**Hand-over after the customer visit: agricultural spraying drone**

The customer runs spraying crews for rice, orchard and hill farms, where tractors bog down or cannot reach. They want an unmanned, battery-powered spraying drone that one crew can drive from field to field. The plan is 30,000 a year.

**Load and flight**
- It carries 40 kg of liquid in a 40 L tank. Take-off mass stays below 100 kg.
- It flies for at least 6 minutes at full load.
- If one rotor or one command cable fails, it must still come down under control.

**Spraying**
- At least 10 L/min in total.
- The operator changes the droplet size from the remote, without swapping parts.
- The remote shows how many kilograms are left, whatever the liquid weighs.

**Size**
- Ready to fly, it stands across a farm track 3.5 m wide.
- Packed, it takes no more than 1.6 m by 1.3 m of trailer floor and is no higher than 1.0 m. The crew packs and unpacks it by hand, without tools, many times a day.

**Handling**
- One person changes the battery without tools.
- Crews fill from buckets and wide hoses, so the filler opening is at least 100 mm.
- The tank must come out for cleaning with ordinary hand tools.

**Environment**
- Pesticide, liquid fertiliser, dust and sun, in air up to 40 °C. It is hosed down every evening. Trailers shake it on rough tracks.

**Price**
- A mid-priced product. Buyers compare prices, but a lost day in the season costs them more than a small saving does.

Nothing is fixed about layout, materials, processes or suppliers.

## Design

**What has to be lifted**

I budget 50 kg for the aircraft with its battery, so take-off is 90 kg, or 883 N. My first sum of the pieces comes nearer 56 kg, so I check the tight points at 96 kg too. The load cases are a laden hover, full thrust, a hard landing and the loss of a rotor.

**Eight rotors on four arms**

Four single rotors would be simplest, but when one stops the aircraft falls. Eight rotors on eight arms survive that. With 1,372 mm rotors, though, their axes need a circle 3.59 m across, and the whole becomes 4.96 m across. I stack the eight in pairs on four arms. Spread, it is 3.17 m wide, and the lower rotors' tip circles pass about 40 mm apart.

Each rotor lifts 110 N in the hover. I estimate 260 N at full thrust, or 2.1 kN in all. Four discs of 1.48 m² need 6.9 kW in theory, and I allow 12 kW for the stacking and losses.

**Arms that pass each other**

Arms that drop like an umbrella's ribs fail: they are 742 mm long and the front pivots stand 482 mm high. Arms that swing level at one height would meet, since front and rear arms fold along the same flank. So I lean the fold pins, 12° in front and 6° behind. The front arms fold back and down, the rear ones forward and up, and the pods end 350 mm apart in height. Opened, all four pods stand about 551 mm high.

The blades fold as well. The rear lower ones park 35° off their arm, which makes the packed width about 1.4 m.

**A hinge that locks without play**

A plain locking pin needs clearance, and the arm would rattle on it. I use a toggle. A lever and a threaded rod press the die-cast arm root onto two polyurethane buffers. A preload of 75 N m at 30.5 mm gives 2.46 kN on 234 mm², or 10.5 MPa. The front rotor axes lean 18° from their fold pins, so full thrust presses those arms harder onto the buffers: 520 N x sin 18° x 0.742 m = 119 N m more. With all the preload still on, that makes at most 27 MPa. Shut, the toggle lies past centre and must be squeezed 0.53 mm (35.355 − 34.822) to open. A reed switch in each arm stops the motors from starting until its lever is shut.

The arm is a 50 x 2 carbon tube. At full thrust 520 N acts 630 mm from the root's collar, and 328 N m on 3,480 mm³ is 94 MPa.

**Frame and legs**

Two extruded cross members and two 56 x 30 x 2.5 box beams in 6061-T6 join four die-cast hinge seats. Half the take-off weight in the middle of one beam gives 441 N x 621 mm / 4 = 68 N m, or 12 MPa between the screw holes. The beams also carry the power cables inside.

The legs are bent 28 mm tube. The cup of each front leg socket stands beside its flange, so a 5.5 mm web ties the two together against drag on landing. Their strength in a hard landing is still to be worked out.

**Motors and blades**

Each rotor sits directly on its motor, an outrunner built round a bought stator and magnet ring. At 48 rpm/V and 52.2 V it turns at 2,500 rpm unloaded. A hover takes 1,500 W at about 1,400 rpm, or 10 N m with losses. That equals the continuous rating; the peak is 19 N m. An upper rotor's lift passes through the spring washer that preloads its bearings, so the washer gives 350 N against 260 N.

The blades are moulded in PA6-CF30, a nylon with carbon fibre. At 2,500 rpm I estimate a pull of 4.1 kN. On the eye's net section, (26 − 13.2) x 14 = 179 mm², that is 23 MPa. Bending raises it to an estimated 31 MPa. Heavier glass-fibre blades would see 32 MPa, close to what that nylon bears for long when damp, and a blade that tears off can kill. So I take carbon fibre, which is stronger but dearer, and the blades must still pass a fatigue test damp. PTFE washers give each folding blade its drag, and they wear.

**A tank that is weighed**

A level gauge cannot tell kilograms when the liquid changes. The blown HDPE tank therefore stands on three load cells. Straps would spoil the reading, so two keepers reach into cups in its sides and touch nothing in normal flight. After 1.5 mm of lift they catch the tank. A 3 g jolt on 44 kg puts 650 N on each. At 27 mm, on about 165 mm³, that is 106 MPa in A380, which yields near 160.

**From tank to droplets**

Pressure nozzles tie droplet size to flow. Two spinning discs under the rear rotors separate them: the pump sets the flow and the disc's speed sets the droplets. At 5 L/min and 7,300 rpm an 86 mm disc needs 0.083 kg/s x (0.043 m)² x 764 rad/s = 0.12 N m, against 0.13 rated. Liquid fertiliser, at up to 1.3 kg/L, takes 0.15 N m, so it needs a stronger disc motor or at most 6,200 rpm.

A shaft seal would wear in pesticide, so each pump is driven by magnets through a closed can. Its 38 mm impeller at 12,000 rpm has a tip speed of 23.9 m/s, worth 2.9 bar. I estimate 2 bar lost in hose and valve at 6 L/min.

**Power, wires and hoses**

The battery has 14 cells of 34 Ah. A hover draws 12,000 / 52.2 = 230 A. Copper bars lead to a power board in the tail, and fused trunks run through the beams to the nose. Each arm's harness passes beside the fold pin into the tube through a rubber grommet; the rear arms also carry an 8 mm hose. One command line serves the upper rotors and one the lower, and either set alone balances in torque.

Stators, magnet rings, bearings, cells, radars, cameras, valves, load cells and connectors are bought.

**Shapes for 30,000 a year**

This volume pays for dies. Hinge seats, arm roots and motor bases are A380 castings, machined only where they bear or fit. Beams, motor cages and controller mounts have constant sections, so they are extruded and sawn. Nose and tail covers are moulded in ASA, which stands the sun. Pump heads, cans and impellers are PP-GF30. Cast and moulded pieces get draft.

**Assembly and service**

Seats, cross members and beams come first, then legs and load cells. The arms arrive complete with motors and controllers and hang on one pivot bolt each, with a second bolt for the latch lever. Boards, harnesses, blades and covers follow, then the tank and the battery.

One M8 bolt holds each blade. The tank lifts out after four keeper screws, two hose nuts and two plugs. The battery lifts by its handle once a thumb frees the catch.

**Against the brief**

- 40 kg payload: missed at the estimated 96 kg, for want of continuous torque. The thrust is enough by calculation, 2.1 kN as estimated, or about 1.7 kN if the 19 N m peak sets the limit, for 0.88 kN, but at 90 kg the hover leaves no reserve in continuous torque, and at 96 kg it needs 10 x 96 / 90 = 10.7 N m of the rated 10. Motor heating in a laden hover is to be tested. The motors need longer stators and magnet rings, rated 12 N m: 10.7 N m, a tenth more for my estimates, and the rest for their own added weight. They set the blades farther from the pods, so the clearance between folded arms must be worked out again.
- Take-off mass below 100 kg: not shown yet. It is kept at 90 kg, and at the 96 kg estimate, but the longer motors use up part of the last 4 kg, so the pieces must be summed again and the finished aircraft must be weighed.
- Six minutes laden: not sure, since the 12 kW is an estimate. 1,775 Wh / 12 kW = 8.9 minutes to empty. With a fifth kept back it is 7.1 minutes at 90 kg, and 6.4 at the estimated 96 kg, where a hover takes 13.2 kW. At the 100 kg limit it takes 12 kW x (100 / 90)^1.5 = 14.05 kW, which still gives 6.1 minutes. But air at 40 °C takes about 4% more, and pumps and discs up to 0.4 kW, which leaves 6.0 minutes at 96 kg and 5.7 at 100 kg. Unless the measured power is lower, larger cells are needed. Cells of 30 Ah would last only 5.8 minutes at 95 kg. To be flown.
- Lost rotor or command line: missed by my sums, for want of peak torque. The remaining rotor of a pair must lift 221 N of its estimated 260 N. In proportion to the hover that takes 20 N m, above the 19 N m peak, though a rotor alone loses nothing to stacking. To be tested. At 96 kg it takes 2 x 10.7 = 21.4 N m, and a little more with the longer motors' weight, which the longer motor, its controller, fuse, plugs and leads must bear until touchdown.
- 10 L/min: to be tested. Droplet size follows disc speed; its range is also to be tested. Fine droplets of fertiliser at full flow await the stronger disc motor, which isn't in the model yet.
- Kilograms left: weighed directly; accuracy to be tested.
- Track width: met at 3.17 m of 3.5 m.
- Packed size: met at about 1.4 x 1.1 x 0.83 m, within 1.6 x 1.3 x 1.0 m. Folding needs no tools; the latches' hand force and wear are to be tested.
- Battery change: it needs no tools. The cells alone weigh 11 kg, and a gloved finger is about 25 mm thick, so a flat handle with 14 mm of finger room would not do. The arch leaves 45 mm. One person's grip in gloves is to be tested.
- Filler: met at 112 mm, against 100 mm. Tank removal: met with a hex key and a spanner; the plugs pull out.
- Heat, washing, pesticide, fertiliser, dust, sun and trailer shaking: to be tested. The disc motor sits in a closed housing and may overheat, so a heat run must settle it.
- Price: not costed.

I have yet to put the longer motors and their stronger controllers, fuses, plugs and leads into the model that follows. All of them hold up its release.

design.py (build123d, millimetres) builds the pieces and their assembly, and ends with product, the parts list, where each made piece names the folder of its shop programs. Its other words: bodies: what moves as one, the first standing still; joins: how the copies of a body hold; joints: a tree, each at 0 in the pose drawn; stops: copies that meet at the end of a range; loops: pins that close a linkage; followers: pushed along until they touch; springs: their two ends; order: each copy with the way it comes from, and how far; show: about six seconds of the product at work; bends: pressed aside as the other moves; limbs: a latch, tab or flap that bends as part of its piece; carries: the load of its use; yearly: how many are made in a year; spec: the ratings, loads, sizes and flows of such a product; drives: what moves each axis; tools: tool points with their payload; balances: it walks, flies, swims or balances; harnesses: wires and cables with their ends, holds and runs, cut to length. Part 1 of 5:

FILE: design.py
"""Crop-spraying drone: a 40 L tank, four folding arms and eight coaxial rotors. The nose points to -Y."""

from functools import cache
from math import acos, atan2, cos, degrees, hypot, pi, sin, sqrt, tan

from build123d import *


DEG = pi / 180
FRONT, REAR = -1, 1
LEFT, RIGHT = 1, -1
UPPER, LOWER = 1, -1
SIDES, ENDS = (LEFT, RIGHT), (FRONT, REAR)
ARMS = [(end, side) for end in ENDS for side in SIDES]
MOTORS = [(*arm, tier) for arm in ARMS for tier in (UPPER, LOWER)]
PITCH = {2.5: 0.45, 3: 0.5, 4: 0.7, 5: 0.8, 6: 1, 8: 1.25, 10: 1, 18: 1, 24: 1.5}

# Axes
PIVOT_X = 228
PIVOT_AT = {FRONT: (-285, 482), REAR: (336, 602)}
FOLD_LEAN = {FRONT: 12, REAR: 6}
SWEEP = {FRONT: 26, REAR: 40}
POD_CANT = {FRONT: 18, REAR: 4}
PARKED = {(FRONT, UPPER): 180, (FRONT, LOWER): 170, (REAR, UPPER): 180, (REAR, LOWER): 145}  # folded blades, from the arm's direction
ARM_LENGTH, ARM_OFFSET = 742, 14
ROTOR_D, BLADE_PIVOT, BLADE_SWING = 1372, 40, 110
ROTOR_ANGLES = (18, 85, -18, -72, 18, -18, 100, 75)

# Side beams and cross members; a member's sizes run outward and upward from its fold pivots
BEAM_W, BEAM_H, BEAM_WALL, BEAM_R = 30, 56, 2.5, 3
BEAM_X, BEAM_Z, BEAM_SLOPE = 180, 521.5, 13
BEAM_IN, BEAM_OUT = BEAM_X - BEAM_W / 2, BEAM_X + BEAM_W / 2
BOLT_ROWS, BOLT_BACKS = (-18, 18), (11, 34)
BEAM_BLOCK, TONGUE_X, TONGUE_L = (24.5, 36, 14), 158.5, 46
RIVET_NUT_D, RIVET_NUT_L = 6, 8
MEMBER_HALF, MEMBER_H, MEMBER_WEB, MEMBER_LEDGE = 160, 40, -33, -32
MEMBER_PORTS = [(-25, 22), (-25, -22), (40, 24), (40, -19)]
MEMBER_SECTION = [(-33, -40), (60, -40), (60, -32), (42, -32), (42, -25), (45, -22), (45, -16), (42, -13.5), (38, -13.5), (35, -16), (35, -22), (38, -25),
                  (38, -32), (22, -32), (17, -37), (-9, -37), (-14, -32), (-19.5, -32), (-19.5, -19), (-22, -16.5), (-30, -16.5), (-30, 16.5), (-22, 16.5),
                  (-19.5, 19), (-19.5, 32), (-14, 32), (-9, 37), (17, 37), (22, 32), (35, 32), (35, 21), (38, 18.5), (42, 18.5), (45.9, 21), (46.1, 40), (-33, 40)]

# Hinge seat, arm root and latch; arm sizes run along the arm and toward the latch
FORK_GAP, FORK_OUT, FORK_BACK, FORK_END, FORK_LAND = 33, 39.5, -36, 72, 200
SEAT_FACE = MEMBER_HALF + 8  # the wall that takes the arm's lift
STOP_X, STOP_Y, STOP_Z, BUFFER = -20.65, 30.5, 27, (18, 6.5, 2)  # the open stop and its buffers, which lie wholly on the root's heels
WINDOW_Z = 23  # the seat's cable window ends at the stops
PIVOT_D, SHIM_T = 10, 2
PIVOT_L, LEVER_BOLT_L, BOLT_SHANK = 95, 90, 2 * FORK_OUT - 2  # both bolts are plain into the lower plate of the fork
ROOT_H, ROOT_R, ROOT_LENGTH, ROOT_FLANK, ROOT_CHEEK = 31, 19, 72, 42.8, 24
COLLAR_D, COLLAR_END, TUBE_START, ROOT_PIN_X = 60, 112, 56, 96
TUBE_D, TUBE_WALL, GLUE_GAP, HOSE_D = 50, 2, 0.1, 8
GROMMET_D, GROMMET_T, GROMMET_X, GROMMET_HOLES = 46.4, 6, 74, [(8, 13), (-11, HOSE_D)]
LEVER_PIN, KNEE_PIN, LUG_PIN = (25, 53), (130, 53), (60, 58)  # the lug lies 5 past centre: to open, the latch must be squeezed 0.53 beyond its preload
OVER_CENTRE = 0.65  # degrees that latch and buffers give as the knee passes centre
CROSS_PIN_D, LUG_PIN_L, KNEE_PIN_L, ROD_THREAD = 10, 22, 30, 13
LEVER_EDGE, LEVER_BACK, LEVER_WALL, LEVER_REST, ROOT_FLANGE = 45, 70, 3, 152, (66, 38)
LATCH_MAGNET, LATCH_SWITCH, SWITCH_AHEAD = (6, 3), (6, 24), 7

# Landing gear; hoop corners are (y, z)
HOOP_D, HOOP_WALL, HOOP_BEND, HOOP_LEAN, FOOT_X = 28, 1.5, 65, 6.5, 222
HOOP_PATH = [(-299, 432), (-356, 14), (-190, 14), (-75, 135), (215, 135), (345, 14), (543, 14), (356, 550)]
CROSSBAR_D, CROSSBAR_WALL, CROSSBAR_Z = 18, 1.5, 215
SOCKET_BORE, SOCKET_DEPTH, SOCKET_FLANGE, SOCKET_BOLT = HOOP_D + 0.2, 50, 5, 36
SOCKET_SCREWS = {FRONT: [(128, -16), (128, 28)], REAR: [(128, -16), (128, 48)]}
SOCKET_WEB, SOCKET_WEB_DEPTH = [(-19, -19), (-13.5, -19), (-13.5, -15), (-10, -12), (-10, 12), (-13.5, 15), (-13.5, 33), (-19, 33)], 34  # under the outer edge of a front socket's flange
TEE_LENGTH, TEE_REACH, TEE_WALL, TEE_GAP = 54, 48, 3, 0.3
TEE_SCREWS = [(26, 19), (29, -12), (-20, 0)]
HOLDER_AT = {FRONT: 185, REAR: 168}
HOLDER_W, HOLDER_X, HOLDER_SCREWS, HOLDER_CATCH, JAW_OPENS = 28, 256.5, (59, 74), 3.6, 5

# Motor pod; pod sizes run along the arm and up the rotor axis, motor sizes up from the cage
CAGE_H, CAGE_PLATE, CAGE_LENGTH, CAGE_W = 50, 8, 56, 30
POD_D, POD_BELT, POD_H, POD_WALL = 156, 33, 58, 2.5
POD_SCREW, SPLIT_GAP, CUFF_X, CUFF_LEAN = (42, 40), 0.2, -79, 2.5
MOTOR_D, BASE_D, MOTOR_PCD = 110, 108, 56
STATOR_D, STATOR_H, STATOR_BORE, STATOR_Z, STATOR_SLOTS, MAGNETS = 100, 33, 74, 12, 36, 42
SHAFT_D, SHAFT_BORE, SHAFT_PRESS, SHAFT_PLAY, SHAFT_FLANGE, SHAFT_END = 25, 20, 0.05, 0.01, 30, 2.5
BEARING_D, BEARING_SEAT, BEARING_W, BEARING_Z, BEARING_SHOULDER = 37, 36.97, 7, (8, 35), 33.6  # 6805 with C3 clearance
RACE_R, RACE_DEPTH = 14.4, 0.7
WAVE_H, BEARING_GRIP = 2, 0.015  # the bearing under the bell sits on an m5 seat, the other slides under the wave washer, which outpresses the rotor's lift
BELL_Z, BELL_TOP, BELL_SPIGOT = 51, 55, 106
FAN_D, FAN_Z, FAN_T, FAN_VANES, FAN_SCREW = 136, 60, 2, 24, 44
BLADE_Z, BLADE_EYE_D, BLADE_EYE_H, WASHER_T = 72, 26, 14, 1
BLADE_SEAT = BLADE_Z - BLADE_EYE_H / 2 - WASHER_T
BLADE_BUSH_D = 13
WASHER_SQUEEZE = 0.1  # a washer is so much thicker than the gap that the bush leaves it, and gives the blade its drag
BLADE_NECK, BLADE_BLEND, WASHER_D = 11, 85, 21
BLADE_LAND, BLADE_CROWN = 0.8, 0.02  # the lands of the edges are crowned for draft, by a share of their height
BLADE_GROOVE_W = 2.8  # grooves, given by the ends of their floors, core the deep shank from below so that it moulds without voids
BLADE_GROOVES = [((5.5, 9, 3), (76, 13.5, 3)), ((11, 3, 2), (78, 5.5, 2)), ((11, -3, 2), (78, -2.5, 0)), ((5.5, -9, 3.5), (74, -11, -1.5)), ((30, -14.5, 2.5), (70, -20, -3.5))]
CLAMP_HUB_D, CLAMP_Z, CLAMP_TOP, CLAMP_SCREW, CLAMP_RECESS, CLAMP_LIP = 48, 81, 87, 18.5, 2.3, 3
STEM_D, STEM_WALL, STEM_END, STEM_THREAD, STEM_NUT = 18, 2, 186, 12, (24, 4)
SLEEVE_Z, SLEEVE_L, AERIAL_TOP = -CAGE_H - CLAMP_TOP - 6, 102, -65
# station, leading edge, trailing edge, thickness, pitch angle
BLADE_ROWS = [(30, 16, -19, BLADE_EYE_H, 0), (52, 19, -27, 10, 6), (BLADE_BLEND, 22, -39, 6.6, 15), (135, 29, -58, 6.4, 19), (200, 29, -56, 6, 16),
              (300, 26, -47, 5.5, 13), (420, 21, -38, 4.5, 10.5), (540, 16, -30, 3.5, 8.5), (610, 12, -26, 2.8, 7.5), (ROTOR_D / 2 - BLADE_PIVOT, 3, -23, 2, 7)]
ESC_X, ESC_L, ESC_W, ESC_H, ESC_FIN, ESC_WALL, ESC_SCREW = -122, 100, 53, 22, 4.5, 1.6, 23
ESC_SHOULDER, ESC_DRAFT, ESC_FIN_W, ESC_HOOD, LENS_L = 4, 1.3, 38, -24, 13
ESC_BOARD, ESC_NOTCH, ESC_BOARD_Z, BOARD_T = (90, 48), (5.5, 19), 17.5, 1.6
ESC_BOARD_SCREWS = [(x, y) for x in (-19, 23) for y in (-20.5, 20.5)]
ESC_PAD, ESC_PAD_X, ESC_PAD_GAP, ESC_RIM, ESC_GASKET_T = (29, 34, 0.6), 22, 0.5, 0.8, 1
XT90_PITCH, PHASE_PITCH, HEADER_SUPPLY, HEADER_PHASES = 10.9, 7.5, 11, -11.5
MOUNT_L, MOUNT_W, CUFF_H, CUFF_W = 102, 26.7, 30, 56

# Lance and atomizer, below a rear pod
ATOMIZER_X, ATOMIZER_Z, ATOMIZER_D, ATOMIZER_H, FEED_X = -55, -361, 53, 54, 19.5
DISC_MOTOR_D, DISC_MOTOR_H, DISC_SHAFT, VALVE_H, VALVE_INLET, PEG_Z = 28, 40, 5, 12, (-7, 18), 11
DISC_D, DISC_RIBS = 86, 18
LANCE_SCREWS = [(24, -170), (-24, -170), (-22, -307), (-88, -307)]

# Tank; a facet is a point and its outward normal, given for the left half
TANK_WALL, TANK_R, TANK_EDGE, TANK_BLEND, TANK_SEAM, TANK_FLOOR, TANK_BACK = 2.5, 14, 6, 2, -17, 237, 104
TANK_UPPER = [((200, -17, 650), (1, -0.02, 0)), ((200, -17, 650), (1, 0.02, 0)), ((0, -17, 738), (0, 0.02, 1)), ((0, -17, 738), (0, -0.24, 1)),
              ((0, -110, 716), (0, -0.55, 1)), ((0, -200, 670), (0, -1, 1)), ((0, -258, 612), (0, -1, -0.17)), ((200, -17, 696), (1, 0.02, 0.8)),
              ((200, -17, 702), (0.64, -0.39, 1)), ((197, -195, 600), (0.87, -1, -0.1)), ((125, -200, 670), (0.76, -1, 1)), ((0, 172, 650), (0, 1, 0)),
              ((0, 172, 705), (0, 0.7, 1)), ((197, 145, 650), (1, 1, 0)), ((0, 0, 568), (0, 0.23, -1))]
TANK_LOWER = [((150, -17, 400), (1, -0.02, 0)), ((150, -17, 400), (1, 0.02, 0)), ((0, -232, 410), (0, -1, 0)), ((0, -232, 410), (0, -1, -0.53)),
              ((0, -160, 274), (0, -0.33, -1)), ((0, 0, TANK_FLOOR), (0, 0, -1)), ((150, -17, 330), (1, 0.02, -0.6)), ((150, -17, 330), (1, -0.06, -0.6)),
              ((146, -200, 410), (1, -1, 0)), ((146, -195, 400), (1, -1, -0.6)), ((0, TANK_BACK, 400), (0, 1, 0)), ((0, 0, 625), (0, 0, 1))]
TANK_GROOVE = [((0, -17, 716), (0, -0.02, -1)), ((36, 0, 716), (1, 0, -0.8))]
TANK_PANEL = [((143, -80, 400), (-1, 0.02, 0)), ((143, -20, 460), (-2, 1, -0.4)), ((143, -80, 356), (-2, 0.26, -1)),
              ((143, -80, 490), (-2, -0.2, 1)), ((163, 0, 0), (1, 0, 0))]
FOOT_H, FOOT_SLOPE, RECESS_Y = 6.5, 0.25, -209
TANK_MARKS = list(range(600, 681, 16))
NECK_AT, NECK_LEAN, NECK_D, NECK_H = (135, TANK_SEAM, 713), 9, 120, 44
FILLER_THREAD, FILLER_PITCH, RING_FLANGE, CAP_D, CAP_RIM, CAP_SEAT = 130, 3, 30, 136, 31, 48.6
VENT_D, VENT_Z = 7, CAP_SEAT + 9
CELL_Y, CELL_REACH, CELL_H, CELL_BALL, BUTTON_H = 153, 28, 20, 32, 11.5
KEEPER_Y, KEEPER_SCREW, KEEPER_T, KEEPER_REACH, KEEPER_NOSE = -64, (-6, 15), 4, 48, (7, 13)  # under each beam, midway between the tank's front and rear feet
KEEPER_PEG, KEEPER_PEG_X, KEEPER_TILT = (4, 2), -9, 6
KEEPER_GAP, CUP_BORE, CUP_D, CUP_DEPTH, CUP_FLANGE = 1.5, 20, 25, 18, (34, 2)  # the gap leaves the tank's whole weight on the load cells
GUARD_WALL, GUARD_SIDE, GUARD_BACK = 2.5, 153.5, 182
GUARD = [((GUARD_SIDE, -17, 400), (1, 0.02, 0)), ((150, 140, 400), (1, 0.75, 0)), ((0, GUARD_BACK, 400), (0, 1, 0)), ((GUARD_SIDE + 1, -17, 330), (1, 0.02, -0.6)),
         ((0, 104, 490), (0, 0.05, 1)), ((0, GUARD_BACK, 460), (0, 1, 0.8)), ((0, 104, 242), (0, 0.05, -1))]
GUARD_EDGE, GUARD_RAKE, GUARD_SCREWS = (0, 11, 272), 17, [(78, 360), (80, 440)]
SUMP_Y, SUMP_L, SUMP_FRONT, SUMP_BACK, SUMP_H, SUMP_WALL, PUMP_Z = 58, 100, -41, 23, 56, 3, 205
PARTITION, STRAINER_D, SPIGOT_D, SEAL_SEAT, LUG_R, LUG_ANGLE, THRUST_Z = -13, 20, 20, (23.2, 2.8), 31.5, 150, 13.2
PUMP_X, PUMP_PCD, PUMP_HEAD_H, PUMP_OUTLET, IMPELLER_D = 64, 60, 18, 36, 38
UNION_NUT, UNION_L = 12, 11
PUMP_BAR = 3  # the impeller's head at 12000 rpm; 6 L/min take 2 bar in hose and valve
METER_Z, LEVEL_Z, LEVEL_SCREW, BOSS_D, BOSS_L, BOSS_FLANGE, BOSS_RISE = 385, 276, 24, 9, 13, 19, 1
COUPLING, COUPLING_SCREW, TANK_SOCKET_D, TANK_SOCKET_SCREW = (16, 8), 12, 14, 14

# Battery; its own sizes run from the middle of its underside
BATTERY_AT, BATTERY_L, BATTERY_W, BATTERY_H, BATTERY_WALL = (0, 241, 321), 296, 106, 319, 3
LID_H, LID_TONGUE, GROOVE_W, GROOVE_DEPTH, HANDLE_SPAN, HANDLE_T, BUMPER_H = 42, 98, 60, 8, 125, 6, 18
LID_SKIRT, LID_SCREW = 16, (41, 9)
POUCH, POUCHES, POUCH_PITCH, POUCH_PAD = (16.5, 92, 247), 14, 19, (88, 243, 3)  # the pads let each cell swell by a tenth
TAB, TAB_Y, CARRIER_T, LINK_T, LINK_PIN, LINK_TOP = (0.5, 30, 12), 24, 2, 1.5, 2.5, 16.5
POLE_T, POLE_PINS, POLE_PIN_W = 2, [5.8 * k for k in range(-2, 3)], 3.5
PACK_BOARD, PACK_SCREWS, HEAT_PLATE = (268, 96), [(-129, 0), (0, 0), (129, 0)], (244, 8, 36, 1.5)
CARRIER_Z = BATTERY_WALL + POUCH[2]
PACK_Z = CARRIER_Z + TAB[2] + 3
CONTACT_Y, CONTACT_FACE, SOCKET_H, SOCKET_EAR, SOCKET_BODY = 320, 9, 28, 47, (82, 26)
CONTACT_BLADES, PILOT_X = [s * (8 + 4.5 * k) for s in SIDES for k in range(6)], 36.5
PLUG_BOSS, PLUG_SCREW, PLUG_EAR, PLUG_LAND, PLUG_GASKET = (-41, 41, -11, 27), (52, -8), 3.5, 5.1, (4, 2)
PLUG_LUG, SOCKET_LUG, LUG_L = (57, 9), (-22, 19), 18  # (y, z) of the bolted laps of the bus bars
CATCH_AT, CATCH_HALF, CATCH_OPENS, CATCH_SPRING = (24, 35), 15.7, 13.5, (-13, 4, 8)
CATCH_COIL, TONGUE_FLOOR = (6, 0.5, 10.5), (12, 14)  # the coil: outside, wire, free length
BAR_W, BAR_T, BAR_BEND, BAR_X = 20, 3, 6, 20

# Nose and tail
COVER_WALL, COVER_R, CREASE_R, COVER_BLEND, BOSS_BLEND, CHIN_Z, CELL_NOTCH_Z = 2.5, 8, 5, 1.5, 0.8, 413, 548
BROW = [(37, 524), (48, 487, 4), (62, 487, 6), (77, 511)]  # (x, z) of the seam between nose and chin: it dips round each stereo eye
NOSE_FLAP = [(-474, 511), (-419, 450)]  # (y, z) of the front edge of each side flap
NOSE_HEM = [(-200, 525), (-290, 525), (-351, 539, 4), (-374, 400)]  # (y, z), over the hinge seats
CHIN_HEM = [(-320, 445), (-375, 445), (-386, 530)]
NOSE = [((200, -345, 520), (1, 0, 0.03)), ((200, -365, 480), (1, -0.2, 0.03)), ((174, -480, 511), (0.45, -1, 0.04)), ((0, -530, 511), (0, -1, 0.04)),
        ((0, -270, 576), (0, -0.17, 1)), ((150, -490, 520), (0.16, -0.36, 1)), ((200, -300, 540), (1, -0.1, 0.65)), ((0, -263, 520), (0, 1, 0.03))]
NOSE_RIDGE = [((0, -262, 606), (0, -0.06, 1)), ((55, -300, 600), (1, -0.055, 0.08)), ((0, -551, 529), (0, -0.66, 1)), ((0, -552, 524), (0, -1, 0.04)), ((0, -272, 520), (0, 1, 0.03))]
NOSE_CHEEKS = [((0, -262, 602), (0, -0.06, 1)), ((55, -265, 594), (0.4, -0.05, 1)), ((85, -440, 570), (1, -0.02, 0.15)), ((67, -449, 562), (0.3, -1, 0.7)),
               ((0, -490, 520), (0, -1, 0.03)), ((0, -280, 520), (0, 1, 0.03))]
NOSE_EYES = [((0, -546, 517), (0, -0.3, 1)), ((80, -520, 511), (1, 0, 0.1)), ((0, -546, 500), (0, -1, 0.03)), ((0, -430, 520), (0, 1, 0))]
CHIN = [((174, -478, 511), (0.45, -1, -0.46)), ((0, -538, 511), (0, -1, -0.44)), ((195, -365, 511), (1, -0.2, -0.1)), ((188, -365, 445), (1, -0.2, -1)),
        ((0, 0, CHIN_Z + 7), (0, 0, -1)), ((0, -369, 445), (0, 1, -0.2))]
CHIN_KEEL = [((0, -549.5, 524), (0, -1, -0.42)), ((79, -520, 511), (1, 0, -0.42)), ((0, 0, CHIN_Z), (0, 0, -1)), ((0, -452, CHIN_Z), (0, 1, -0.5))]
CHIN_LAMP = [((155, -487, 511), (0.45, -1, -0.02)), ((171, -473, 511), (1, 0.45, -0.02)), ((134, -490, 511), (-1, -0.45, -0.02)), ((0, 0, 441), (0, 0, -1)), ((136, -444, 511), (-0.45, 1, 0))]
CHIN_EYE = [((0, -544.5, 500), (0, -1, -0.03)), ((45, 0, 487), (-1, 0, -0.19)), ((65.5, 0, 487), (1, 0, -0.5)), ((0, -544, 484), (0, -0.1, -1)), ((0, -524, 500), (0, 1, 0))]
CHIN_BAY = [((0, -515, 450), (0, 1, 0.03)), ((20, -515, 472), (1, 0.05, 0.1)), ((0, 0, 472), (0, 0, 1))]
RADAR_Y, RADAR_D, RADAR_DECK, RADAR_TOP = -470, 72, 605, 688
RADAR_SHOULDER, RADAR_COLLAR, RADAR_GASKET, VENT_MEMBRANE = 544, 76, (74, 83), (13, 25, 0.3)
LAMP_AT, LAMP_YAW, LAMP_ROWS, CAMERA_AT = (152, -480), 24, (8, 42), (0, -483, 388)
STEREO_AT, STEREO_BASE, STEREO_FOOT = (0, -519, 499), 110, (36, 16)
TRAY_T, TRAY_SCREW, TRAY_LEDGE, BOARD_RISE, GUSSET_SCREW, SCREW_SEAT = 3, 70, 54, 11, (136.5, 29.5), 4.5
MAIN_BOARD, MAIN_BOARD_V = (280, 84), 102
BOARD_SCREWS = [(x, y) for x in (-134, 0, 134) for y in (-37, 37)]
MODULE, MODULE_PITCH, MODULE_SCREW, GASKET_T, GASKET_GAP = (48, 46, 20), 52, 26.5, 3, 2
MODULE_BOARD, MODULE_BOARD_SCREWS, STACK_H = (40, 38), [(-16, 15), (16, 15)], 6
NOSE_WELLS, CHIN_SCREWS = [(120, -313), (105, -460)], [(156, -395), (76, -458)]
TAIL = [((196, 340, 643), (1, 0, 0.05)), ((196, 440, 635), (1, 0.8, 0.05)), ((0, 492, 630), (0, 1, 0.05)), ((0, 300, 680), (0, 0.07, 1)),
        ((196, 340, 655), (0.7, 0.05, 1)), ((0, 492, 645), (0, 0.6, 1)), ((0, 299, 645), (0, -1, 0.05))]
TAIL_PAN = [((196, 340, 643), (1, 0, -0.05)), ((196, 440, 635), (1, 0.8, -0.05)), ((0, 492, 630), (0, 1, -0.05)), ((0, 400, 536), (0, 0, -1)),
            ((0, 489, 566), (0, 1, -0.7)), ((192, 400, 566), (1, 0, -0.7)), ((0, 413, 630), (0, -1, -0.03))]
DOME_AT, DOME_D, DOME_Z, DOME_TOP = (158, 352), 44, 680, 708
TAIL_WELL, PAN_SCREWS, REAR_RADAR_Y = (100, 364), [(156, 432), (60, 452)], 442


# ---------------------------------------------------------------- sketches and features

ALONG_X = Plane.YZ
ALONG_Y = Plane((0, 0, 0), (1, 0, 0), (0, 1, 0))


def outline(points, r=0):
    """A polygon with rounded corners; a third number on a point is its own radius."""
    turn = sum(a[0] * b[1] - b[0] * a[1] for a, b in zip(points, [*points[1:], points[0]]))
    with BuildSketch() as sketch:
        Polygon(*[p[:2] for p in (points if turn > 0 else points[::-1])], align=None)
        for p in points:
            if radius := p[2] if len(p) > 2 else r:
                fillet(sketch.vertices().sort_by_distance((*p[:2], 0))[0], radius)
    return sketch.sketch


def both(points):
    """The whole outline from its half on +X."""
    return [*points, *[(-p[0], *p[1:]) for p in points[::-1] if p[0]]]


def rect(x0, x1, y0, y1, r=0):
    return outline([(x0, y0), (x1, y0), (x1, y1), (x0, y1)], r)


def plate(length, width, r=0, at=(0, 0)):
    return rect(at[0] - length / 2, at[0] + length / 2, at[1] - width / 2, at[1] + width / 2, r)


def disc(d, at=(0, 0)):
    with BuildSketch() as sketch:
        with Locations(at):
            Circle(d / 2)
    return sketch.sketch


def polar(r, count, start=0):
    return [(r * cos((start + 360 * k / count) * DEG), r * sin((start + 360 * k / count) * DEG)) for k in range(count)]


def spun(point, angle):
    c, s = cos(angle * DEG), sin(angle * DEG)
    return (point[0] * c - point[1] * s, point[0] * s + point[1] * c, *point[2:])


def around(points, count):
    """A polar pattern of one outline."""
    return [outline([spun(p, 360 * k / count) for p in points]) for k in range(count)]


def hexagon(across):
    return outline(polar(across / sqrt(3), 6))


def grown(box, by, r):
    return rect(box[0] - by, box[1] + by, box[2] - by, box[3] + by, r)


def pad(sketches, z0, z1, draft=0, on=Plane.XY, mode=Mode.ADD):
    """Extrudes a sketch, or several, from height z0 to z1 over a plane; with draft it narrows toward z1."""
    solids = []
    for sketch in sketches if isinstance(sketches, list) else [sketches]:
        solid = extrude(sketch, z1 - z0, dir=(0, 0, 1), mode=Mode.PRIVATE).solid()
        if draft:
            sides = [face for face in solid.faces() if abs(face.normal_at().Z) < 0.5]
            solid = solid.draft(sides, Plane.XY, draft if z1 > z0 else -draft)
        solids.append(solid.moved(on.offset(z0).location))
    return add(solids, mode=mode)


def pocket(sketches, z0, z1, draft=0, on=Plane.XY):
    pad(sketches, z0, z1, draft, on, Mode.SUBTRACT)


def domed(sketch, z0, z1, draft, radius):
    """A drafted block whose far edges, at z1, are rounded."""
    block = pad(sketch, z0, z1, draft, mode=Mode.PRIVATE).solid()
    return block.fillet(radius, block.edges().group_by(Axis.Z)[-(z1 > z0)])


def turned(profile, on=Plane.XY, arc=360, mode=Mode.ADD):
    """Revolves (radius, height) points about the normal of a plane."""
    revolve(outline(profile).moved(on.location * Plane.XZ.location), Axis(on.origin, on.z_dir), arc, mode=mode)


def ring(bore, d, z0, z1, on=Plane.XY, mode=Mode.ADD):
    turned([(bore / 2, z0), (d / 2, z0), (d / 2, z1), (bore / 2, z1)], on, mode=mode)


def upright(x, y, z=0):
    return Plane((x, y, z), (1, 0, 0), (0, 0, 1))


def faceted(facets, r, inset=0, mirrored=True):
    """A body bounded by flat facets, with edges of radius r; inset gives the room inside a wall."""
    solid = Solid.make_box(1400, 1400, 1400, Plane((-700, -700, -200)))
    for (x, y, z), (a, b, c) in facets:
        for side in SIDES if a and mirrored else (LEFT,):
            plane = Plane((side * x, y, z), z_dir=(side * a, b, c))
            solid = solid.split(plane.offset(-r), Keep.BOTTOM)
    return solid.offset_3d(None, r - inset, kind=Kind.ARC)


def blended(part, bodies, radius, mode=Mode.ADD):
    """Joins bodies to a part, or cuts them from it, and rounds the edges where they meet."""
    add(bodies, mode=mode)
    fillet(part.edges(Select.NEW), radius)


def hole(at, along, d, depth, **more):
    return {"at": list(Vector(at)), "along": list(Vector(along)), "d": d, "depth": depth, **more}


def tapped(at, along, size, depth):
    """A metric thread, drilled three pitches deeper."""
    return hole(at, along, round(size - PITCH[size], 2), depth + 3 * PITCH[size], tap=size, tap_depth=depth)


def drill(holes):
    tools = []
    for h in holes:
        r, depth = h.get("ream", h["d"]) / 2, h["depth"]
        mouth = [(h["tap"] / 2, -1), (h["tap"] / 2, h["tap_depth"]), (r, h["tap_depth"])] if "tap" in h else [(r, -1)]
        section = outline([(0, -1), *mouth, (r, depth), (0, depth + 0.6 * r)])
        plane = Plane(h["at"], z_dir=h["along"])
        tools.append(revolve(section.moved(plane.location * Plane.XZ.location), Axis(h["at"], h["along"]), mode=Mode.PRIVATE).solid())
    add(tools, mode=Mode.SUBTRACT)


def mirrored(part, about=Plane.YZ):
    with BuildPart() as other:
        add(part)
        mirror(about=about, mode=Mode.REPLACE)
    return other.part


# ---------------------------------------------------------------- frames of reference

OVER = Rot(180, 0, 0)
UP, DOWN = (0, 0, 1), (0, 0, -1)


def point(frame, x=0, y=0, z=0):
    return (frame * Pos(x, y, z)).position


def way(frame, x=0, y=0, z=0):
    return point(frame, x, y, z) - frame.position


def facing(at, along):
    """The place of a screw whose shank points along."""
    return Plane(at, z_dir=-Vector(along)).location


def member(end):
    """A cross member: Y points away from the tank."""
    return Pos(0, *PIVOT_AT[end]) * Rot(0, 0, 90 - 90 * end)


def lean(end):
    return Rot(-end * FOLD_LEAN[end], 0, 0)


def deck(end, side):
    """The plane in which an arm folds: X points to its side."""
    return member(end) * lean(end) * Rot(0, 90 - 90 * end * side, 0)


def hinge(end, side):
    """An arm: X runs along it from the pivot, Y toward the latch."""
    return deck(end, side) * Pos(PIVOT_X, 0, 0) * Rot(0, 0, SWEEP[end])


def pin(end, side, at=(0, 0)):
    """A pin of the hinge or latch, with Z upward."""
    return hinge(end, side) * Pos(*at) * Rot(90 - 90 * end * side, 0, 0)


def rod(end, side):
    return hinge(end, side) * Pos(*LUG_PIN) * Rot(0, 0, degrees(atan2(KNEE_PIN[1] - LUG_PIN[1], KNEE_PIN[0] - LUG_PIN[0])))


def buffers(end, side):
    """Z points from the open stop to the arm."""
    return [hinge(end, side) * Pos(STOP_X, STOP_Y, s * STOP_Z) * ALONG_X.location for s in (1, -1)]


def latch_switch(end, side):
    """Inside the tube, with one blade under the shut lever's magnet, so that the field runs along the reed; Z runs along the arm."""
    return hinge(end, side) * Pos(LEVER_REST + SWITCH_AHEAD - LATCH_SWITCH[1] / 2, ARM_OFFSET, 0) * ALONG_X.location


def pod(end, side):
    return pin(end, side, (ARM_LENGTH, ARM_OFFSET)) * Rot(-end * side * POD_CANT[end], 0, 0)


def grommet(end, side):
    """Z runs along the arm, Y upward."""
    return pin(end, side, (GROMMET_X, ARM_OFFSET)) * ALONG_X.location


def pod_half(end, side, tier):
    return pod(end, side) * Rot(90 - 90 * tier, 0, 0)


def motor(*which):
    return pod_half(*which) * Pos(0, 0, CAGE_H)


def rotor(*which):
    return motor(*which) * Rot(0, 0, which[2] * ROTOR_ANGLES[MOTORS.index(which)])


def spin(end, side, tier):
    """1 if the rotor turns anticlockwise, seen from above."""
    return end * side * tier


def esc(*which):
    return pod_half(*which) * Pos(ESC_X, MOUNT_W, 0) * ALONG_Y.location


def atomizer(side):
    return pod(REAR, side) * Pos(ATOMIZER_X, 0, ATOMIZER_Z)


def beam(side):
    return Pos(side * BEAM_X, 0, BEAM_Z) * Rot(BEAM_SLOPE, 0, 0)


def beam_top(side, y):
    return beam(side) * Pos(0, y / cos(BEAM_SLOPE * DEG) + BEAM_H / 2 * tan(BEAM_SLOPE * DEG), BEAM_H / 2)


def tank_socket(side):
    return beam(side) * Pos(-side * BEAM_W / 2, 136, 0) * Rot(0, -side * 90, 0)


def hose_coupling(side):
    return beam(side) * Pos(0, 160, -BEAM_H / 2) * Rot(0, 0, -90 * side) * Rot(0, 180, 0)


def keeper(side):
    """On the beam's underside: X points to the tank, Z into the beam."""
    return beam(side) * Pos(0, KEEPER_Y, -BEAM_H / 2) * Rot(0, 0, 90 + 90 * side)


def keeper_cup(side):
    """On the floor of the tank's side panel, with Z out of the tank."""
    (x, y, _), (_, slope, _) = TANK_PANEL[0]
    at = point(keeper(side), z=CUP_BORE / 2 - KEEPER_NOSE[1] - KEEPER_GAP)
    return facing((side * (x + slope * (at.Y - y)), at.Y, at.Z), (-side, slope, 0))


def hoop(side):
    return Pos(side * FOOT_X, 0, 0) * Rot(0, -side * HOOP_LEAN, 0)


def hoop_corners():
    return [Vector(0, y, z / cos(HOOP_LEAN * DEG)) for y, z in HOOP_PATH]


def leg(end, side):
    """The top of a leg, with Z up its axis and X square to its hoop."""
    top, foot = hoop_corners()[:2] if end == FRONT else hoop_corners()[:-3:-1]
    return hoop(side) * Plane(top, (1, 0, 0), top - foot).location


def tee(end, side):
    """Where a crossbar meets a leg: Y runs up the leg, X inward."""
    top, axis = point(leg(end, side)), way(leg(end, side), z=1)
    normal = Vector(-side, 0, 0).cross(axis)
    return Plane(top + axis * ((CROSSBAR_Z - top.Z) / axis.Z), axis.cross(normal), normal).location


def holder(end, side):
    """A folded arm's holder: X points outward, Y from the arm to the beam."""
    frame = deck(end, side)
    toward = way(member(end) * lean(end), z=-end)
    return Plane(point(frame, y=-HOLDER_AT[end]), (side, 0, 0), Vector(side, 0, 0).cross(toward)).location


def load_cells():
    """X runs from a cell's screws to its button."""
    return [member(FRONT) * Pos(0, -24, MEMBER_H) * Rot(0, 0, -90), *[beam_top(side, CELL_Y) * Rot(0, 0, -90) for side in SIDES]]


def pump(side):
    """Z runs outward along the pump, X aft."""
    return Plane((side * PUMP_X, SUMP_Y, PUMP_Z), (0, 1, 0), (side, 0, 0)).location


def tray(end):
    return member(end) * Pos(0, 0, MEMBER_LEDGE)


def main_board(end):
    return tray(end) * Pos(0, MAIN_BOARD_V, BOARD_RISE)


def lamp(side):
    return Pos(side * LAMP_AT[0], LAMP_AT[1], point(tray(FRONT)).Z + TRAY_T) * Rot(0, 0, side * LAMP_YAW)


def vent(side):
    (x, y, z), (a, b, c) = NOSE_CHEEKS[3]
    return Plane((side * x, y, z), (-b, side * a, 0), (side * a, b, c)).location * Pos(0, 2, 0) * Rot(0, 0, -side * 3)


ROD_LENGTH = hypot(KNEE_PIN[0] - LUG_PIN[0], KNEE_PIN[1] - LUG_PIN[1])
COLLAR = Plane((0, ARM_OFFSET, 0), (0, 0, 1), (1, 0, 0))
NECK = Pos(NECK_AT) * Rot(0, NECK_LEAN, 0)
SUMP = Pos(0, SUMP_Y, TANK_FLOOR)
LEVEL = Pos(0, TANK_BACK, LEVEL_Z) * ALONG_Y.location
BATTERY = Pos(BATTERY_AT)
CONTACTS = Pos(0, CONTACT_Y, PIVOT_AT[REAR][1] + MEMBER_H)
CATCH = CONTACTS * Pos(0, *CATCH_AT)
LID = BATTERY * Pos(0, 0, BATTERY_H)
MODULES = [main_board(FRONT) * Pos(k * MODULE_PITCH, 0, BOARD_T) for k in (-1, 0, 1)]


# ---------------------------------------------------------------- frame and landing gear

def beam_end(end):
    """Where the beam's axis meets the back of a hinge seat, along the beam."""
    back = beam(LEFT).inverse() * deck(end, LEFT) * Pos(0, FORK_BACK - 0.5, 0)
    normal = way(back, y=1)
    return point(back).dot(normal) / normal.Y


def beam_spot(end, side, back, z):
    """A place in the middle of a beam, so far back from its raked end."""
    return beam(side) * Pos(0, beam_end(end) + z * tan((BEAM_SLOPE + FOLD_LEAN[end]) * DEG) - end * back, z)


def beam_bolts(end, side, backs=BOLT_BACKS):
    """Four screws from inside clamp the beam's wall between the seat and two blocks; two bolts from outside hold the blocks."""
    return [beam_spot(end, side, back, z) for back in backs for z in BOLT_ROWS]


def block_holes():
    return [tapped((BEAM_BLOCK[0] / 2, back - sum(BOLT_BACKS) / 2, 0), (-1, 0, 0), 6, BEAM_BLOCK[0] + 2) for back in BOLT_BACKS]


def make_beam_block():
    length, width, height = BEAM_BLOCK
    with BuildPart() as part:
        pad(plate(width, height), -length / 2, length / 2, on=ALONG_X)
        drill(block_holes())
    return part.part


def holder_screws(end, side):
    return [holder(end, side) * Pos(BEAM_OUT, y, 0) for y in HOLDER_SCREWS]


def guide_screws(side):
    return [beam_top(side, BATTERY_AT[1] + y) for y in (-11, 11)]


def coupling_screws(side):
    return [hose_coupling(side) * Pos(*at) for at in polar(COUPLING_SCREW, 2)]


def tank_socket_screws(side):
    return [tank_socket(side) * Pos(*at) for at in polar(TANK_SOCKET_SCREW, 2, 90)]


def keeper_screws(side):
    return [keeper(side) * Pos(KEEPER_SCREW[0], s * KEEPER_SCREW[1], 0) * OVER for s in (1, -1)]


def rivet_nuts(side):
    """Every M4 thread in a beam's wall, with Z out of the beam."""
    holders = [p * facing((0, 0, 0), (-1, 0, 0)) for end in ENDS for p in holder_screws(end, side)]
    return [*holders, *guide_screws(side), *coupling_screws(side), *tank_socket_screws(side), *[beam_top(side, CELL_Y) * Pos(x, 0, 0) for x in (-8, 8)], *keeper_screws(side)]


def beam_holes(side):
    own = beam(side).inverse()
    holes = [hole(point(own * p, side * BEAM_W / 2), (-side, 0, 0), 6.6, 4) for end in ENDS for p in beam_bolts(end, side, BOLT_BACKS[:1])]
    holes += [hole(point(own * p, -side * BEAM_W / 2), (side, 0, 0), 6.2, 4) for end in ENDS for p in beam_bolts(end, side)]
    holes += [hole(point(own * p), way(own * p, z=-1), RIVET_NUT_D, 4) for p in rivet_nuts(side)]
    holes.append(hole(point(own * tank_socket(side)), (side, 0, 0), TANK_SOCKET_D, 4))
    holes.append(hole(point(own * keeper(side), KEEPER_PEG_X), UP, KEEPER_PEG[0] + 0.4, 4))
    return holes + [hole(point(own * beam_top(side, CELL_Y), 0, -15), DOWN, 20, 4)]


def make_side_beam(side):
    with BuildPart() as part:
        with BuildSketch(Plane.XZ):
            RectangleRounded(BEAM_W, BEAM_H, BEAM_R)
            RectangleRounded(BEAM_W - 2 * BEAM_WALL, BEAM_H - 2 * BEAM_WALL, BEAM_R - BEAM_WALL, mode=Mode.SUBTRACT)
        extrude(amount=400, both=True)
        for end in ENDS:
            split(bisect_by=Plane((0, beam_end(end), 0), z_dir=(0, end, -end * tan((BEAM_SLOPE + FOLD_LEAN[end]) * DEG))), keep=Keep.BOTTOM)
        drill(beam_holes(side))
    return part.part


def member_holes(end):
    holes = [tapped((s * MEMBER_HALF, *port), (-s, 0, 0), 6, 19) for s in SIDES for port in MEMBER_PORTS]
    holes += [tapped((s * x, y, -MEMBER_H), UP, 5, 10) for s in SIDES for x, y in SOCKET_SCREWS[end]]
    holes += [tapped((s * TRAY_SCREW, TRAY_LEDGE, MEMBER_LEDGE), DOWN, 4, 10) for s in SIDES]
    x, y = NOSE_WELLS[0] if end == FRONT else TAIL_WELL
    holes += [tapped((s * x, end * (y - PIVOT_AT[end][0]), MEMBER_H), DOWN, 4, 10) for s in SIDES]
    if end == FRONT:
        holes += [tapped((s * GUSSET_SCREW[0], 46, GUSSET_SCREW[1]), (0, -1, 0), 4, 13) for s in SIDES]
        return holes + [*[tapped((s * 8, -24, MEMBER_H), DOWN, 4, 12) for s in SIDES], hole((0, 4, -MEMBER_H), UP, 20, 5), hole((0, 4, MEMBER_H), DOWN, 14, 5)]
    return holes + [tapped((s * PLUG_SCREW[0], CONTACT_Y - PIVOT_AT[REAR][0] + PLUG_SCREW[1], MEMBER_H), DOWN, 4, 10) for s in SIDES]


def make_cross_member(end):
    with BuildPart() as part:
        pad(outline(MEMBER_SECTION), -MEMBER_HALF, MEMBER_HALF, on=ALONG_X)
        drill(member_holes(end))
    return part.part


def seat_holes(end):
    arm = lean(end) * Pos(PIVOT_X, 0, 0) * Rot(0, 0, SWEEP[end])
    own, down = member(end).inverse(), way(arm, z=-1)
    holes = [hole(point(arm, z=FORK_OUT), down, 9.8, 2 * FORK_OUT + 3, ream=PIVOT_D + 0.1), hole(point(arm, *LEVER_PIN, FORK_OUT), down, 6.2, 10)]
    holes += [hole(point(arm, *LEVER_PIN, -FORK_OUT), -down, 6.2, 10)]
    holes += [hole((SEAT_FACE, *port), (-1, 0, 0), 6.6, 10) for port in MEMBER_PORTS]
    return holes + [hole((BEAM_IN, *tuple(point(own * p))[1:]), (-1, 0, 0), 6.2, 8) for p in beam_bolts(end, end)]


@cache
def make_hinge_seat(end, machined=True):
    """The seat on +X of its cross member: a wall for the member and the beam, and the fork for the arm."""
    tilt, fork = -end * FOLD_LEAN[end], Plane(lean(end))
    across = Plane(lean(end) * ALONG_X.location)
    on_arm = lambda x, y: (PIVOT_X + spun((x, y), SWEEP[end])[0], spun((x, y), SWEEP[end])[1])
    tongue = lambda back, z: tuple(point(member(end).inverse() * beam_spot(end, end, back, z)))[1:]
    edge = FORK_OUT + 2
    with BuildPart() as part:
        for s in (1, -1):
            pad(rect(FORK_BACK, FORK_END, s * (FORK_GAP + 0.3), s * (FORK_OUT - 0.3)), BEAM_IN, 300, 0.55, across)
        pad(outline([(150, FORK_BACK - 6), (PIVOT_X + 6, -21, 25), (*on_arm(60, -14), 8), (*on_arm(60, 36), 8), (236, 70, 20), (150, FORK_END + 2)]), -50, 50, on=fork, mode=Mode.INTERSECT)
        for s in (1, -1):
            layer = lambda z0, z1: pad(rect(FORK_BACK, FORK_END, s * z0, s * z1), BEAM_IN, 300, 0.55, across, Mode.PRIVATE)
            for (x, y), r in (((PIVOT_X, 0), 10.5), (on_arm(*LEVER_PIN), 5.5)):
                rib = outline([(150, y - r - 1.5), (x + r + 0.5, y - r, r - 0.5), (x + r + 0.5, y + r, r - 0.5), (150, y + r + 1.5)])
                add(layer(FORK_GAP - 0.9, FORK_OUT + 0.9) & pad(rib, -50, 50, on=fork, mode=Mode.PRIVATE))
            a, b = on_arm(STOP_X, STOP_Y - BUFFER[0] / 2), on_arm(STOP_X, STOP_Y + BUFFER[0] / 2)
            add(layer(WINDOW_Z + 0.2, FORK_GAP + 2) & pad(outline([(150, a[1] - 0.7), a, b, (150, b[1] + 0.7)]), -50, 50, on=fork, mode=Mode.PRIVATE))  # open stop
        pad(rect(FORK_END - 5, FORK_END - 1, -FORK_GAP - 3, FORK_GAP + 3), BEAM_IN, 188, 1.5, across)
        face = pad(rect(FORK_BACK + 0.5, FORK_END - 3, -FORK_GAP - 3, FORK_GAP + 3), BEAM_IN, SEAT_FACE, 3, across, Mode.PRIVATE)
        add(face.split(Plane((BEAM_IN, MEMBER_WEB + 2, 0), z_dir=(-0.05, 1, 0)), Keep.TOP))
        wall = [spun((FORK_END + 1, -edge), tilt), spun((FORK_END + 1, edge), tilt), spun((FORK_BACK - 1, edge), tilt), tongue(8, 28), tongue(TONGUE_L, 27),
                tongue(TONGUE_L, -27), spun((FORK_BACK - 1, -edge - 2), tilt)]
        if end == FRONT:
            wall[2:4] = [(MEMBER_WEB, MEMBER_H), spun((FORK_BACK - 2, edge), tilt), tongue(8, 28)]
            wall += [spun((27, -edge - 2), tilt), (38, -MEMBER_H), (60, -MEMBER_H)]
        pad(outline(wall, 1), BEAM_IN, TONGUE_X, 2, ALONG_X)
        pocket(rect(MEMBER_WEB - 0.6, 120, -80, 80), TONGUE_X, MEMBER_HALF, 3, ALONG_X)  # the member's end
        split(bisect_by=Plane((BEAM_IN, min(p[0] for p in wall) + 4, 0), z_dir=(0.02, 1, 0)), keep=Keep.TOP)
        pocket(rect(-17, 13, -WINDOW_Z, WINDOW_Z, 6), SEAT_FACE + 0.01, MEMBER_HALF - 1, 3, across)  # cable window
        (stop_x, stop_y), core = on_arm(STOP_X, STOP_Y), BUFFER[0] * cos(SWEEP[end] * DEG) - 6
        pocket([plate(core, 9, 3.5, (stop_y, s * (FORK_GAP - 1.5))) for s in (1, -1)], MEMBER_HALF - 1, stop_x - 8, 1.5, across)  # cores in the stops
        heels = [(-11, stop_y - core / 2 - 3), (on_arm(*LEVER_PIN)[1] - 6, on_arm(*LEVER_PIN)[1] + 8)]
        pocket([rect(*y, s * (FORK_GAP + 0.5), s * (FORK_OUT - 1), 2) for y in heels for s in (1, -1)], MEMBER_HALF - 1, MEMBER_HALF + 3.5, 3, across)  # and behind the ribs
        if machined:
            pocket([rect(-60, 100, *z) for z in ((-50, -FORK_OUT), (-FORK_GAP, FORK_GAP), (FORK_OUT, 50))], FORK_LAND, 300, on=across)
            drill(seat_holes(end))
    return part.part


def make_mirrored_seat(end, machined=True):
    return mirrored(make_hinge_seat(end, machined))


def socket_face(end, side=LEFT):
    """The underside of the cross member, as a leg sees it."""
    return Plane(leg(end, side).inverse() * Pos(0, *PIVOT_AT[end])).offset(-MEMBER_H)

def socket_holes(end):
    face = socket_face(end).location
    holes = [hole(point(face, x, end * y), way(face, z=-1), 5.5, SOCKET_FLANGE + 1) for x, y in SOCKET_SCREWS[end]]
    return holes + [hole((0, end * 21, -SOCKET_BOLT), (0, -end, 0), 5.2, 10), tapped((0, -end * 21, -SOCKET_BOLT), (0, end, 0), 5, 10)]


@cache
def make_leg_socket(end, machined=True):
    """The socket of a left leg."""
    face = socket_face(end)
    flat = lambda x, y: tuple(point(face.location, x, end * y))[:2]
    (x, first), (_, last) = SOCKET_SCREWS[end]
    with BuildPart() as part:
        pad(outline([flat(x - 10, first - 10), flat(MEMBER_HALF - 1, first - 10), flat(MEMBER_HALF - 1, last + 9), flat(x - 10, last + 9)], 6), 45, -30, 1)
        split(bisect_by=face.offset(-SOCKET_FLANGE), keep=Keep.TOP)
        pad(disc(37.5), 30, -SOCKET_DEPTH, 1)
        pad(plate(13, 43, 2), 30, -SOCKET_DEPTH + 4, 0.7)
        add(pad(rect(-15, flat(x - 6, 20)[0], -2.5, 2.5), 28, -42, 0.8, mode=Mode.PRIVATE).split(Plane((-14, 0, -42), z_dir=(-1.4, 0, -1)), Keep.BOTTOM))  # gusset
        if end == FRONT:  # this cup stands beside its flange: a web takes the drag of a landing into it
            web = pad(outline(SOCKET_WEB, 1.5), 30, -SOCKET_WEB_DEPTH, 0.8, mode=Mode.PRIVATE)
            add(web.split(Plane((0, 0, -SOCKET_WEB_DEPTH), z_dir=(0, -1.2, 1)), Keep.TOP).split(Plane((0, 0, -SOCKET_WEB_DEPTH), z_dir=(0, 1.2, 1)), Keep.TOP))
        split(bisect_by=face, keep=Keep.BOTTOM)
        pocket(rect(MEMBER_HALF - 0.5, 220, -70, 70), -FORK_OUT - 4.5, 0, -9, Plane(face.offset(MEMBER_H).location * Rot(-FOLD_LEAN[end], 0, 0)))  # clears the seat
        pocket(disc(26.4), 25, -1, 1.5)
        if machined:
            pocket(disc(SOCKET_BORE), -SOCKET_DEPTH, 0)
            drill(socket_holes(end))
        else:
            pocket(disc(HOOP_D - 0.5), -SOCKET_DEPTH, 0, 1.3)
    return part.part


def make_right_socket(end, machined=True):
    return mirrored(make_leg_socket(end, machined))


def hoop_holes():
    frames = [hoop(LEFT).inverse() * leg(end, LEFT) for end in ENDS]
    return [hole(point(f, 0, HOOP_D / 2, -SOCKET_BOLT), way(f, y=-1), 5.2, HOOP_D + 2) for f in frames]


def make_landing_hoop():
    corners = hoop_corners()
    with BuildPart() as part:
        with BuildLine() as path:
            FilletPolyline(*corners, radius=HOOP_BEND)
        with BuildSketch(Plane(corners[0], (1, 0, 0), corners[1] - corners[0])):
            Circle(HOOP_D / 2)
            Circle(HOOP_D / 2 - HOOP_WALL, mode=Mode.SUBTRACT)
        sweep(path=path.wire())
        drill(hoop_holes())
    return part.part


def crossbar_half():
    return round(point(tee(FRONT, LEFT)).X - HOOP_D / 2 - 4)


def make_crossbar():
    with BuildPart() as part:
        ring(CROSSBAR_D - 2 * CROSSBAR_WALL, CROSSBAR_D, -crossbar_half(), crossbar_half(), ALONG_X)
    return part.part


def make_tee_clamp(screw_hole=2.4):
    """Half of the clamp that holds a crossbar to a leg."""
    slant = sum(way(tee(end, LEFT).inverse(), x=-1).Y for end in ENDS) / 2
    bar = Plane((0, 0, 0), (0, 0, -1), (sqrt(1 - slant**2), slant, 0))
    post = Plane((0, 0, 0), (0, 0, -1), (0, 1, 0))
    r, half = HOOP_D / 2, TEE_LENGTH / 2
    with BuildPart() as part:
        turned([(0, -half - 3), (r + TEE_WALL, -half), (r + TEE_WALL, half), (0, half + 3)], post)
        turned([(0, 0), (CROSSBAR_D / 2 + TEE_WALL, 0), (CROSSBAR_D / 2 + TEE_WALL, TEE_REACH), (0, TEE_REACH + 2)], bar)
        pad(outline([(10, -26), (24, -24), (43, -6), (40, 16), (26, 26), (10, 26)], 3), 0, TEE_WALL, 2)
        pad([disc(8, at) for at in TEE_SCREWS], 0, 7, 2)
        split(bisect_by=Plane.XY.offset(TEE_GAP), keep=Keep.TOP)
        pocket(disc(HOOP_D), -40, 40, on=post)
        pocket(disc(CROSSBAR_D + 0.1), 0, 60, on=bar)
        pocket([disc(screw_hole, at) for at in TEE_SCREWS], 0, 7)
    return part.part


def make_tee_cap():
    return mirrored(make_tee_clamp(3.2), Plane.XY)


def holder_holes():
    return [hole((BEAM_OUT, y, 0), (1, 0, 0), 4.5, 5) for y in HOLDER_SCREWS]


def make_arm_holder(drilled=True):
    """The clip into which a folded arm snaps."""
    r, x = TUBE_D / 2 + 0.4, HOLDER_X
    jaw = [(x + 22, -r - 7, 1), (x + 25, -r - 3.5, 1), (x + 15, HOLDER_CATCH - r, 2), (x + 10, -r, 3), (x - r, -r, r - 0.2), (x - r, r, r - 0.2), (x + 10, r, 12), (x + 22, r + 5, 1), (x + 20, r + 9, 1)]
    back = [(x + 8, r + 4, 8), (x - 16, r + 5, 8), (BEAM_OUT + 4, 52, 2), (BEAM_OUT + 4, 81, 1), (BEAM_OUT, 81, 1), (BEAM_OUT, 32, 2), (x - 14.5, -r - 4, r + 4),
            (x + 11, -r - 4, 4), (x + 15.5, HOLDER_CATCH - r - 4.4, 1)]
    with BuildPart() as part:
        pad(outline(jaw + back), 0, HOLDER_W / 2, 0.6)
        pocket(outline([(BEAM_OUT + 4, 48), (BEAM_OUT + 4, 33), (x - r - 2.6, -6, 0.6), (x - r - 3.2, 16, 22), (x - 11, 25.6, 0.8)], 1.5), HOLDER_W / 2, 1.5, 1)
        mirror(about=Plane.XY)
        if drilled:
            drill(holder_holes())
    return part.part


def guide_frame(side=LEFT):
    return Pos(point(beam_top(side, BATTERY_AT[1])))


def guide_holes():
    return [hole(point(guide_frame().inverse() * p), way(p, z=1), 4.5, 5) for p in guide_screws(LEFT)]


@cache
def make_battery_guide(drilled=True):
    """Stands on the beam, runs in the battery's groove and carries its lid."""
    top = BATTERY_AT[2] + BATTERY_H - point(guide_frame()).Z
    face, half = BATTERY_L / 2 - GROOVE_DEPTH - BEAM_X + 0.3, GROOVE_W / 2 - 0.8
    slope = Plane(Rot(BEAM_SLOPE, 0, 0))
    with BuildPart() as part:
        pad(rect(face, 14, -half, half, 3), -10, top, 0.7)
        room = pad(rect(face + 3.6, 30, 3.6 - half, half - 3.6, 3.2), top, -12, 0.7, mode=Mode.PRIVATE).split(slope.offset(4), Keep.TOP).solid()
        add(room.fillet(1.6, room.faces().sort_by(Axis.Z)[0].edges()), mode=Mode.SUBTRACT)
        split(bisect_by=Plane((face + 14, 0, top), z_dir=(0.6, 0, 1)), keep=Keep.BOTTOM)
        split(bisect_by=slope, keep=Keep.TOP)
        if drilled:
            drill(guide_holes())
    return part.part


def make_right_battery_guide(drilled=True):
    return mirrored(make_battery_guide(drilled))


# ---------------------------------------------------------------- arm and latch

def root_holes():
    return [hole((0, 0, ROOT_H), DOWN, 9.8, 2 * ROOT_H + 3, ream=PIVOT_D + 0.1), hole((*LUG_PIN, 11), DOWN, 9.8, 25, ream=CROSS_PIN_D + 0.1),
            tapped((ROOT_PIN_X, ARM_OFFSET - COLLAR_D / 2, 0), (0, 1, 0), 5, 8)]


def root_core(beyond=1):
    """The room in the collar, as cast."""
    with BuildPart() as part:
        turned([(0, 12), (21.8, 12), (22.8, TUBE_START), (23.6, TUBE_START), (24.8, COLLAR_END), (24.8, COLLAR_END + beyond), (0, COLLAR_END + beyond)], COLLAR)
    return part.part


def make_arm_root(machined=True):
    axis, r, cheek = COLLAR, COLLAR_D / 2, ROOT_H + 0.9
    with BuildPart() as part:
        for flank in (-ROOT_R, ROOT_FLANK):
            pad(outline([(-ROOT_R - 2, ROOT_H - 0.3), (ROOT_LENGTH, ROOT_H - 0.3, 3), (ROOT_LENGTH, 0.3 - ROOT_H, 3), (-ROOT_R - 2, 0.3 - ROOT_H)]), ARM_OFFSET, flank, 1, ALONG_Y)
            pad([rect(ROOT_FLANGE[0], ROOT_LENGTH, s * (ROOT_H - 6), s * ROOT_FLANGE[1], 1.5) for s in (1, -1)], ARM_OFFSET, flank, 1, ALONG_Y)  # flanges ahead of the fork
        pad(outline([(0.4 - ROOT_R, -ROOT_R - 0.5, ROOT_R), (80, -ROOT_R - 0.5), (80, 46), (0, 46), (0.3 - ROOT_R, STOP_Y + BUFFER[0] / 2), (-ROOT_R, ARM_OFFSET)]), -40, 40, mode=Mode.INTERSECT)
        pad(rect(-11, 11, -cheek, cheek), ARM_OFFSET, -11, 1, ALONG_Y)  # lands for the shims
        columns, rows = [(8, 20), (23, 44), (47, 68)], [(-27, -11), (-8, 8), (11, 27)]
        pocket([rect(*x, *z, 2) for x in columns for z in rows], -ROOT_R, 4, 2, ALONG_Y)
        for x, floor in ((5, -8.5), (-7.5, 4)):
            pocket([rect(-16, x, *z, 2) for z in rows], -ROOT_R, floor, 2, ALONG_Y)
        pocket(disc(9), -cheek, cheek, 0.6)
        pocket([rect(26, 68, s * 13, s * 27, 2) for s in (1, -1)], ROOT_FLANK, 22, 2, ALONG_Y)
        turned([(0, 7), (r - 2.5, 7), (r - 1.5, ROOT_LENGTH - 2), (r, ROOT_LENGTH - 2), (r, COLLAR_END - 0.5), (r - 6, COLLAR_END), (0, COLLAR_END)], axis)
        for s in (1, -1):
            ear = pad(rect(LUG_PIN[0] - 16, LUG_PIN[0] + 14, s * 2.4, s * 11), 38, LUG_PIN[1] + 10, 1, ALONG_Y, Mode.PRIVATE)
            add(ear & extrude(outline([(46, 36), (72, 36), (68, LUG_PIN[1] + 8, 7), (52, LUG_PIN[1] + 8, 7)]), 20, both=True, mode=Mode.PRIVATE))
        pocket(rect(-40, 22, -ROOT_CHEEK, ROOT_CHEEK, 5), ROOT_FLANK + 1, 8, 1.5, ALONG_Y)  # cable way
        add(root_core(), mode=Mode.SUBTRACT)
        if machined:
            pocket(disc(TUBE_D + 2 * GLUE_GAP), TUBE_START, COLLAR_END, on=axis)
            for s in (1, -1):
                pocket(disc(40), s * ROOT_H, s * (cheek + 1))
            drill(root_holes())
    return part.part


def lever_holes():
    return [*[hole((*LEVER_PIN, s * FORK_GAP), (0, 0, -s), 6.2, 8) for s in (1, -1)], hole((*KNEE_PIN, 16), DOWN, 9.8, 34, ream=CROSS_PIN_D + 0.1)]


def make_latch_lever(drilled=True):
    plan = [(17.5, FORK_GAP - 0.4, 4), (40, FORK_GAP - 0.4, 10), (84, 17, 10), (140, 15, 10), (186, 13, 7)]
    back = [(10, 58), (24, LEVER_BACK), (76, LEVER_BACK), (100, 64), (138, 62), (154, 53), (192, 52)]
    with BuildPart() as part:
        for wall, mode in ((0, Mode.ADD), (LEVER_WALL, Mode.SUBTRACT)):
            half = [(x + wall * ((x < 20) - (x > 180)), z - wall, r - wall / 2) for x, z, r in plan]
            tub = pad(outline(half + [(x, -z, r) for x, z, r in half[::-1]]), LEVER_EDGE, LEVER_EDGE + 26, 1.5, ALONG_Y, Mode.PRIVATE)
            side = outline([(10, 40), *[(x, y - wall, 10 * (10 < x < 190)) for x, y in back], (192, 40)])
            add(tub & extrude(side, 40, both=True, mode=Mode.PRIVATE), mode=mode)
        pad([rect(KNEE_PIN[0] - 9, KNEE_PIN[0] + 9, s * 2.6, s * 6, 1) for s in (1, -1)], 60.5, LEVER_EDGE, 1, ALONG_Y)
        rest = ARM_OFFSET + TUBE_D / 2
        boss = pad(disc(10.8, (LEVER_REST, 0)), 56, rest, 2, ALONG_Y, Mode.PRIVATE)  # rests on the tube, past centre
        add(boss.split(Plane((LEVER_REST, 53, 0), z_dir=(0.45, 1, 0)), Keep.BOTTOM))
        pocket(disc(LATCH_MAGNET[0] + 0.4, (LEVER_REST, 0)), rest, rest + LATCH_MAGNET[1] + 0.2, 3, ALONG_Y)
        pocket(disc(4, (LEVER_REST, 0)), rest, 49, 3, ALONG_Y)
        if drilled:
            drill(lever_holes())
    return part.part


def cross_pin_holes(**hand):
    return [tapped((CROSS_PIN_D / 2, 0, 0), (-1, 0, 0), 5, CROSS_PIN_D + 2) | hand]
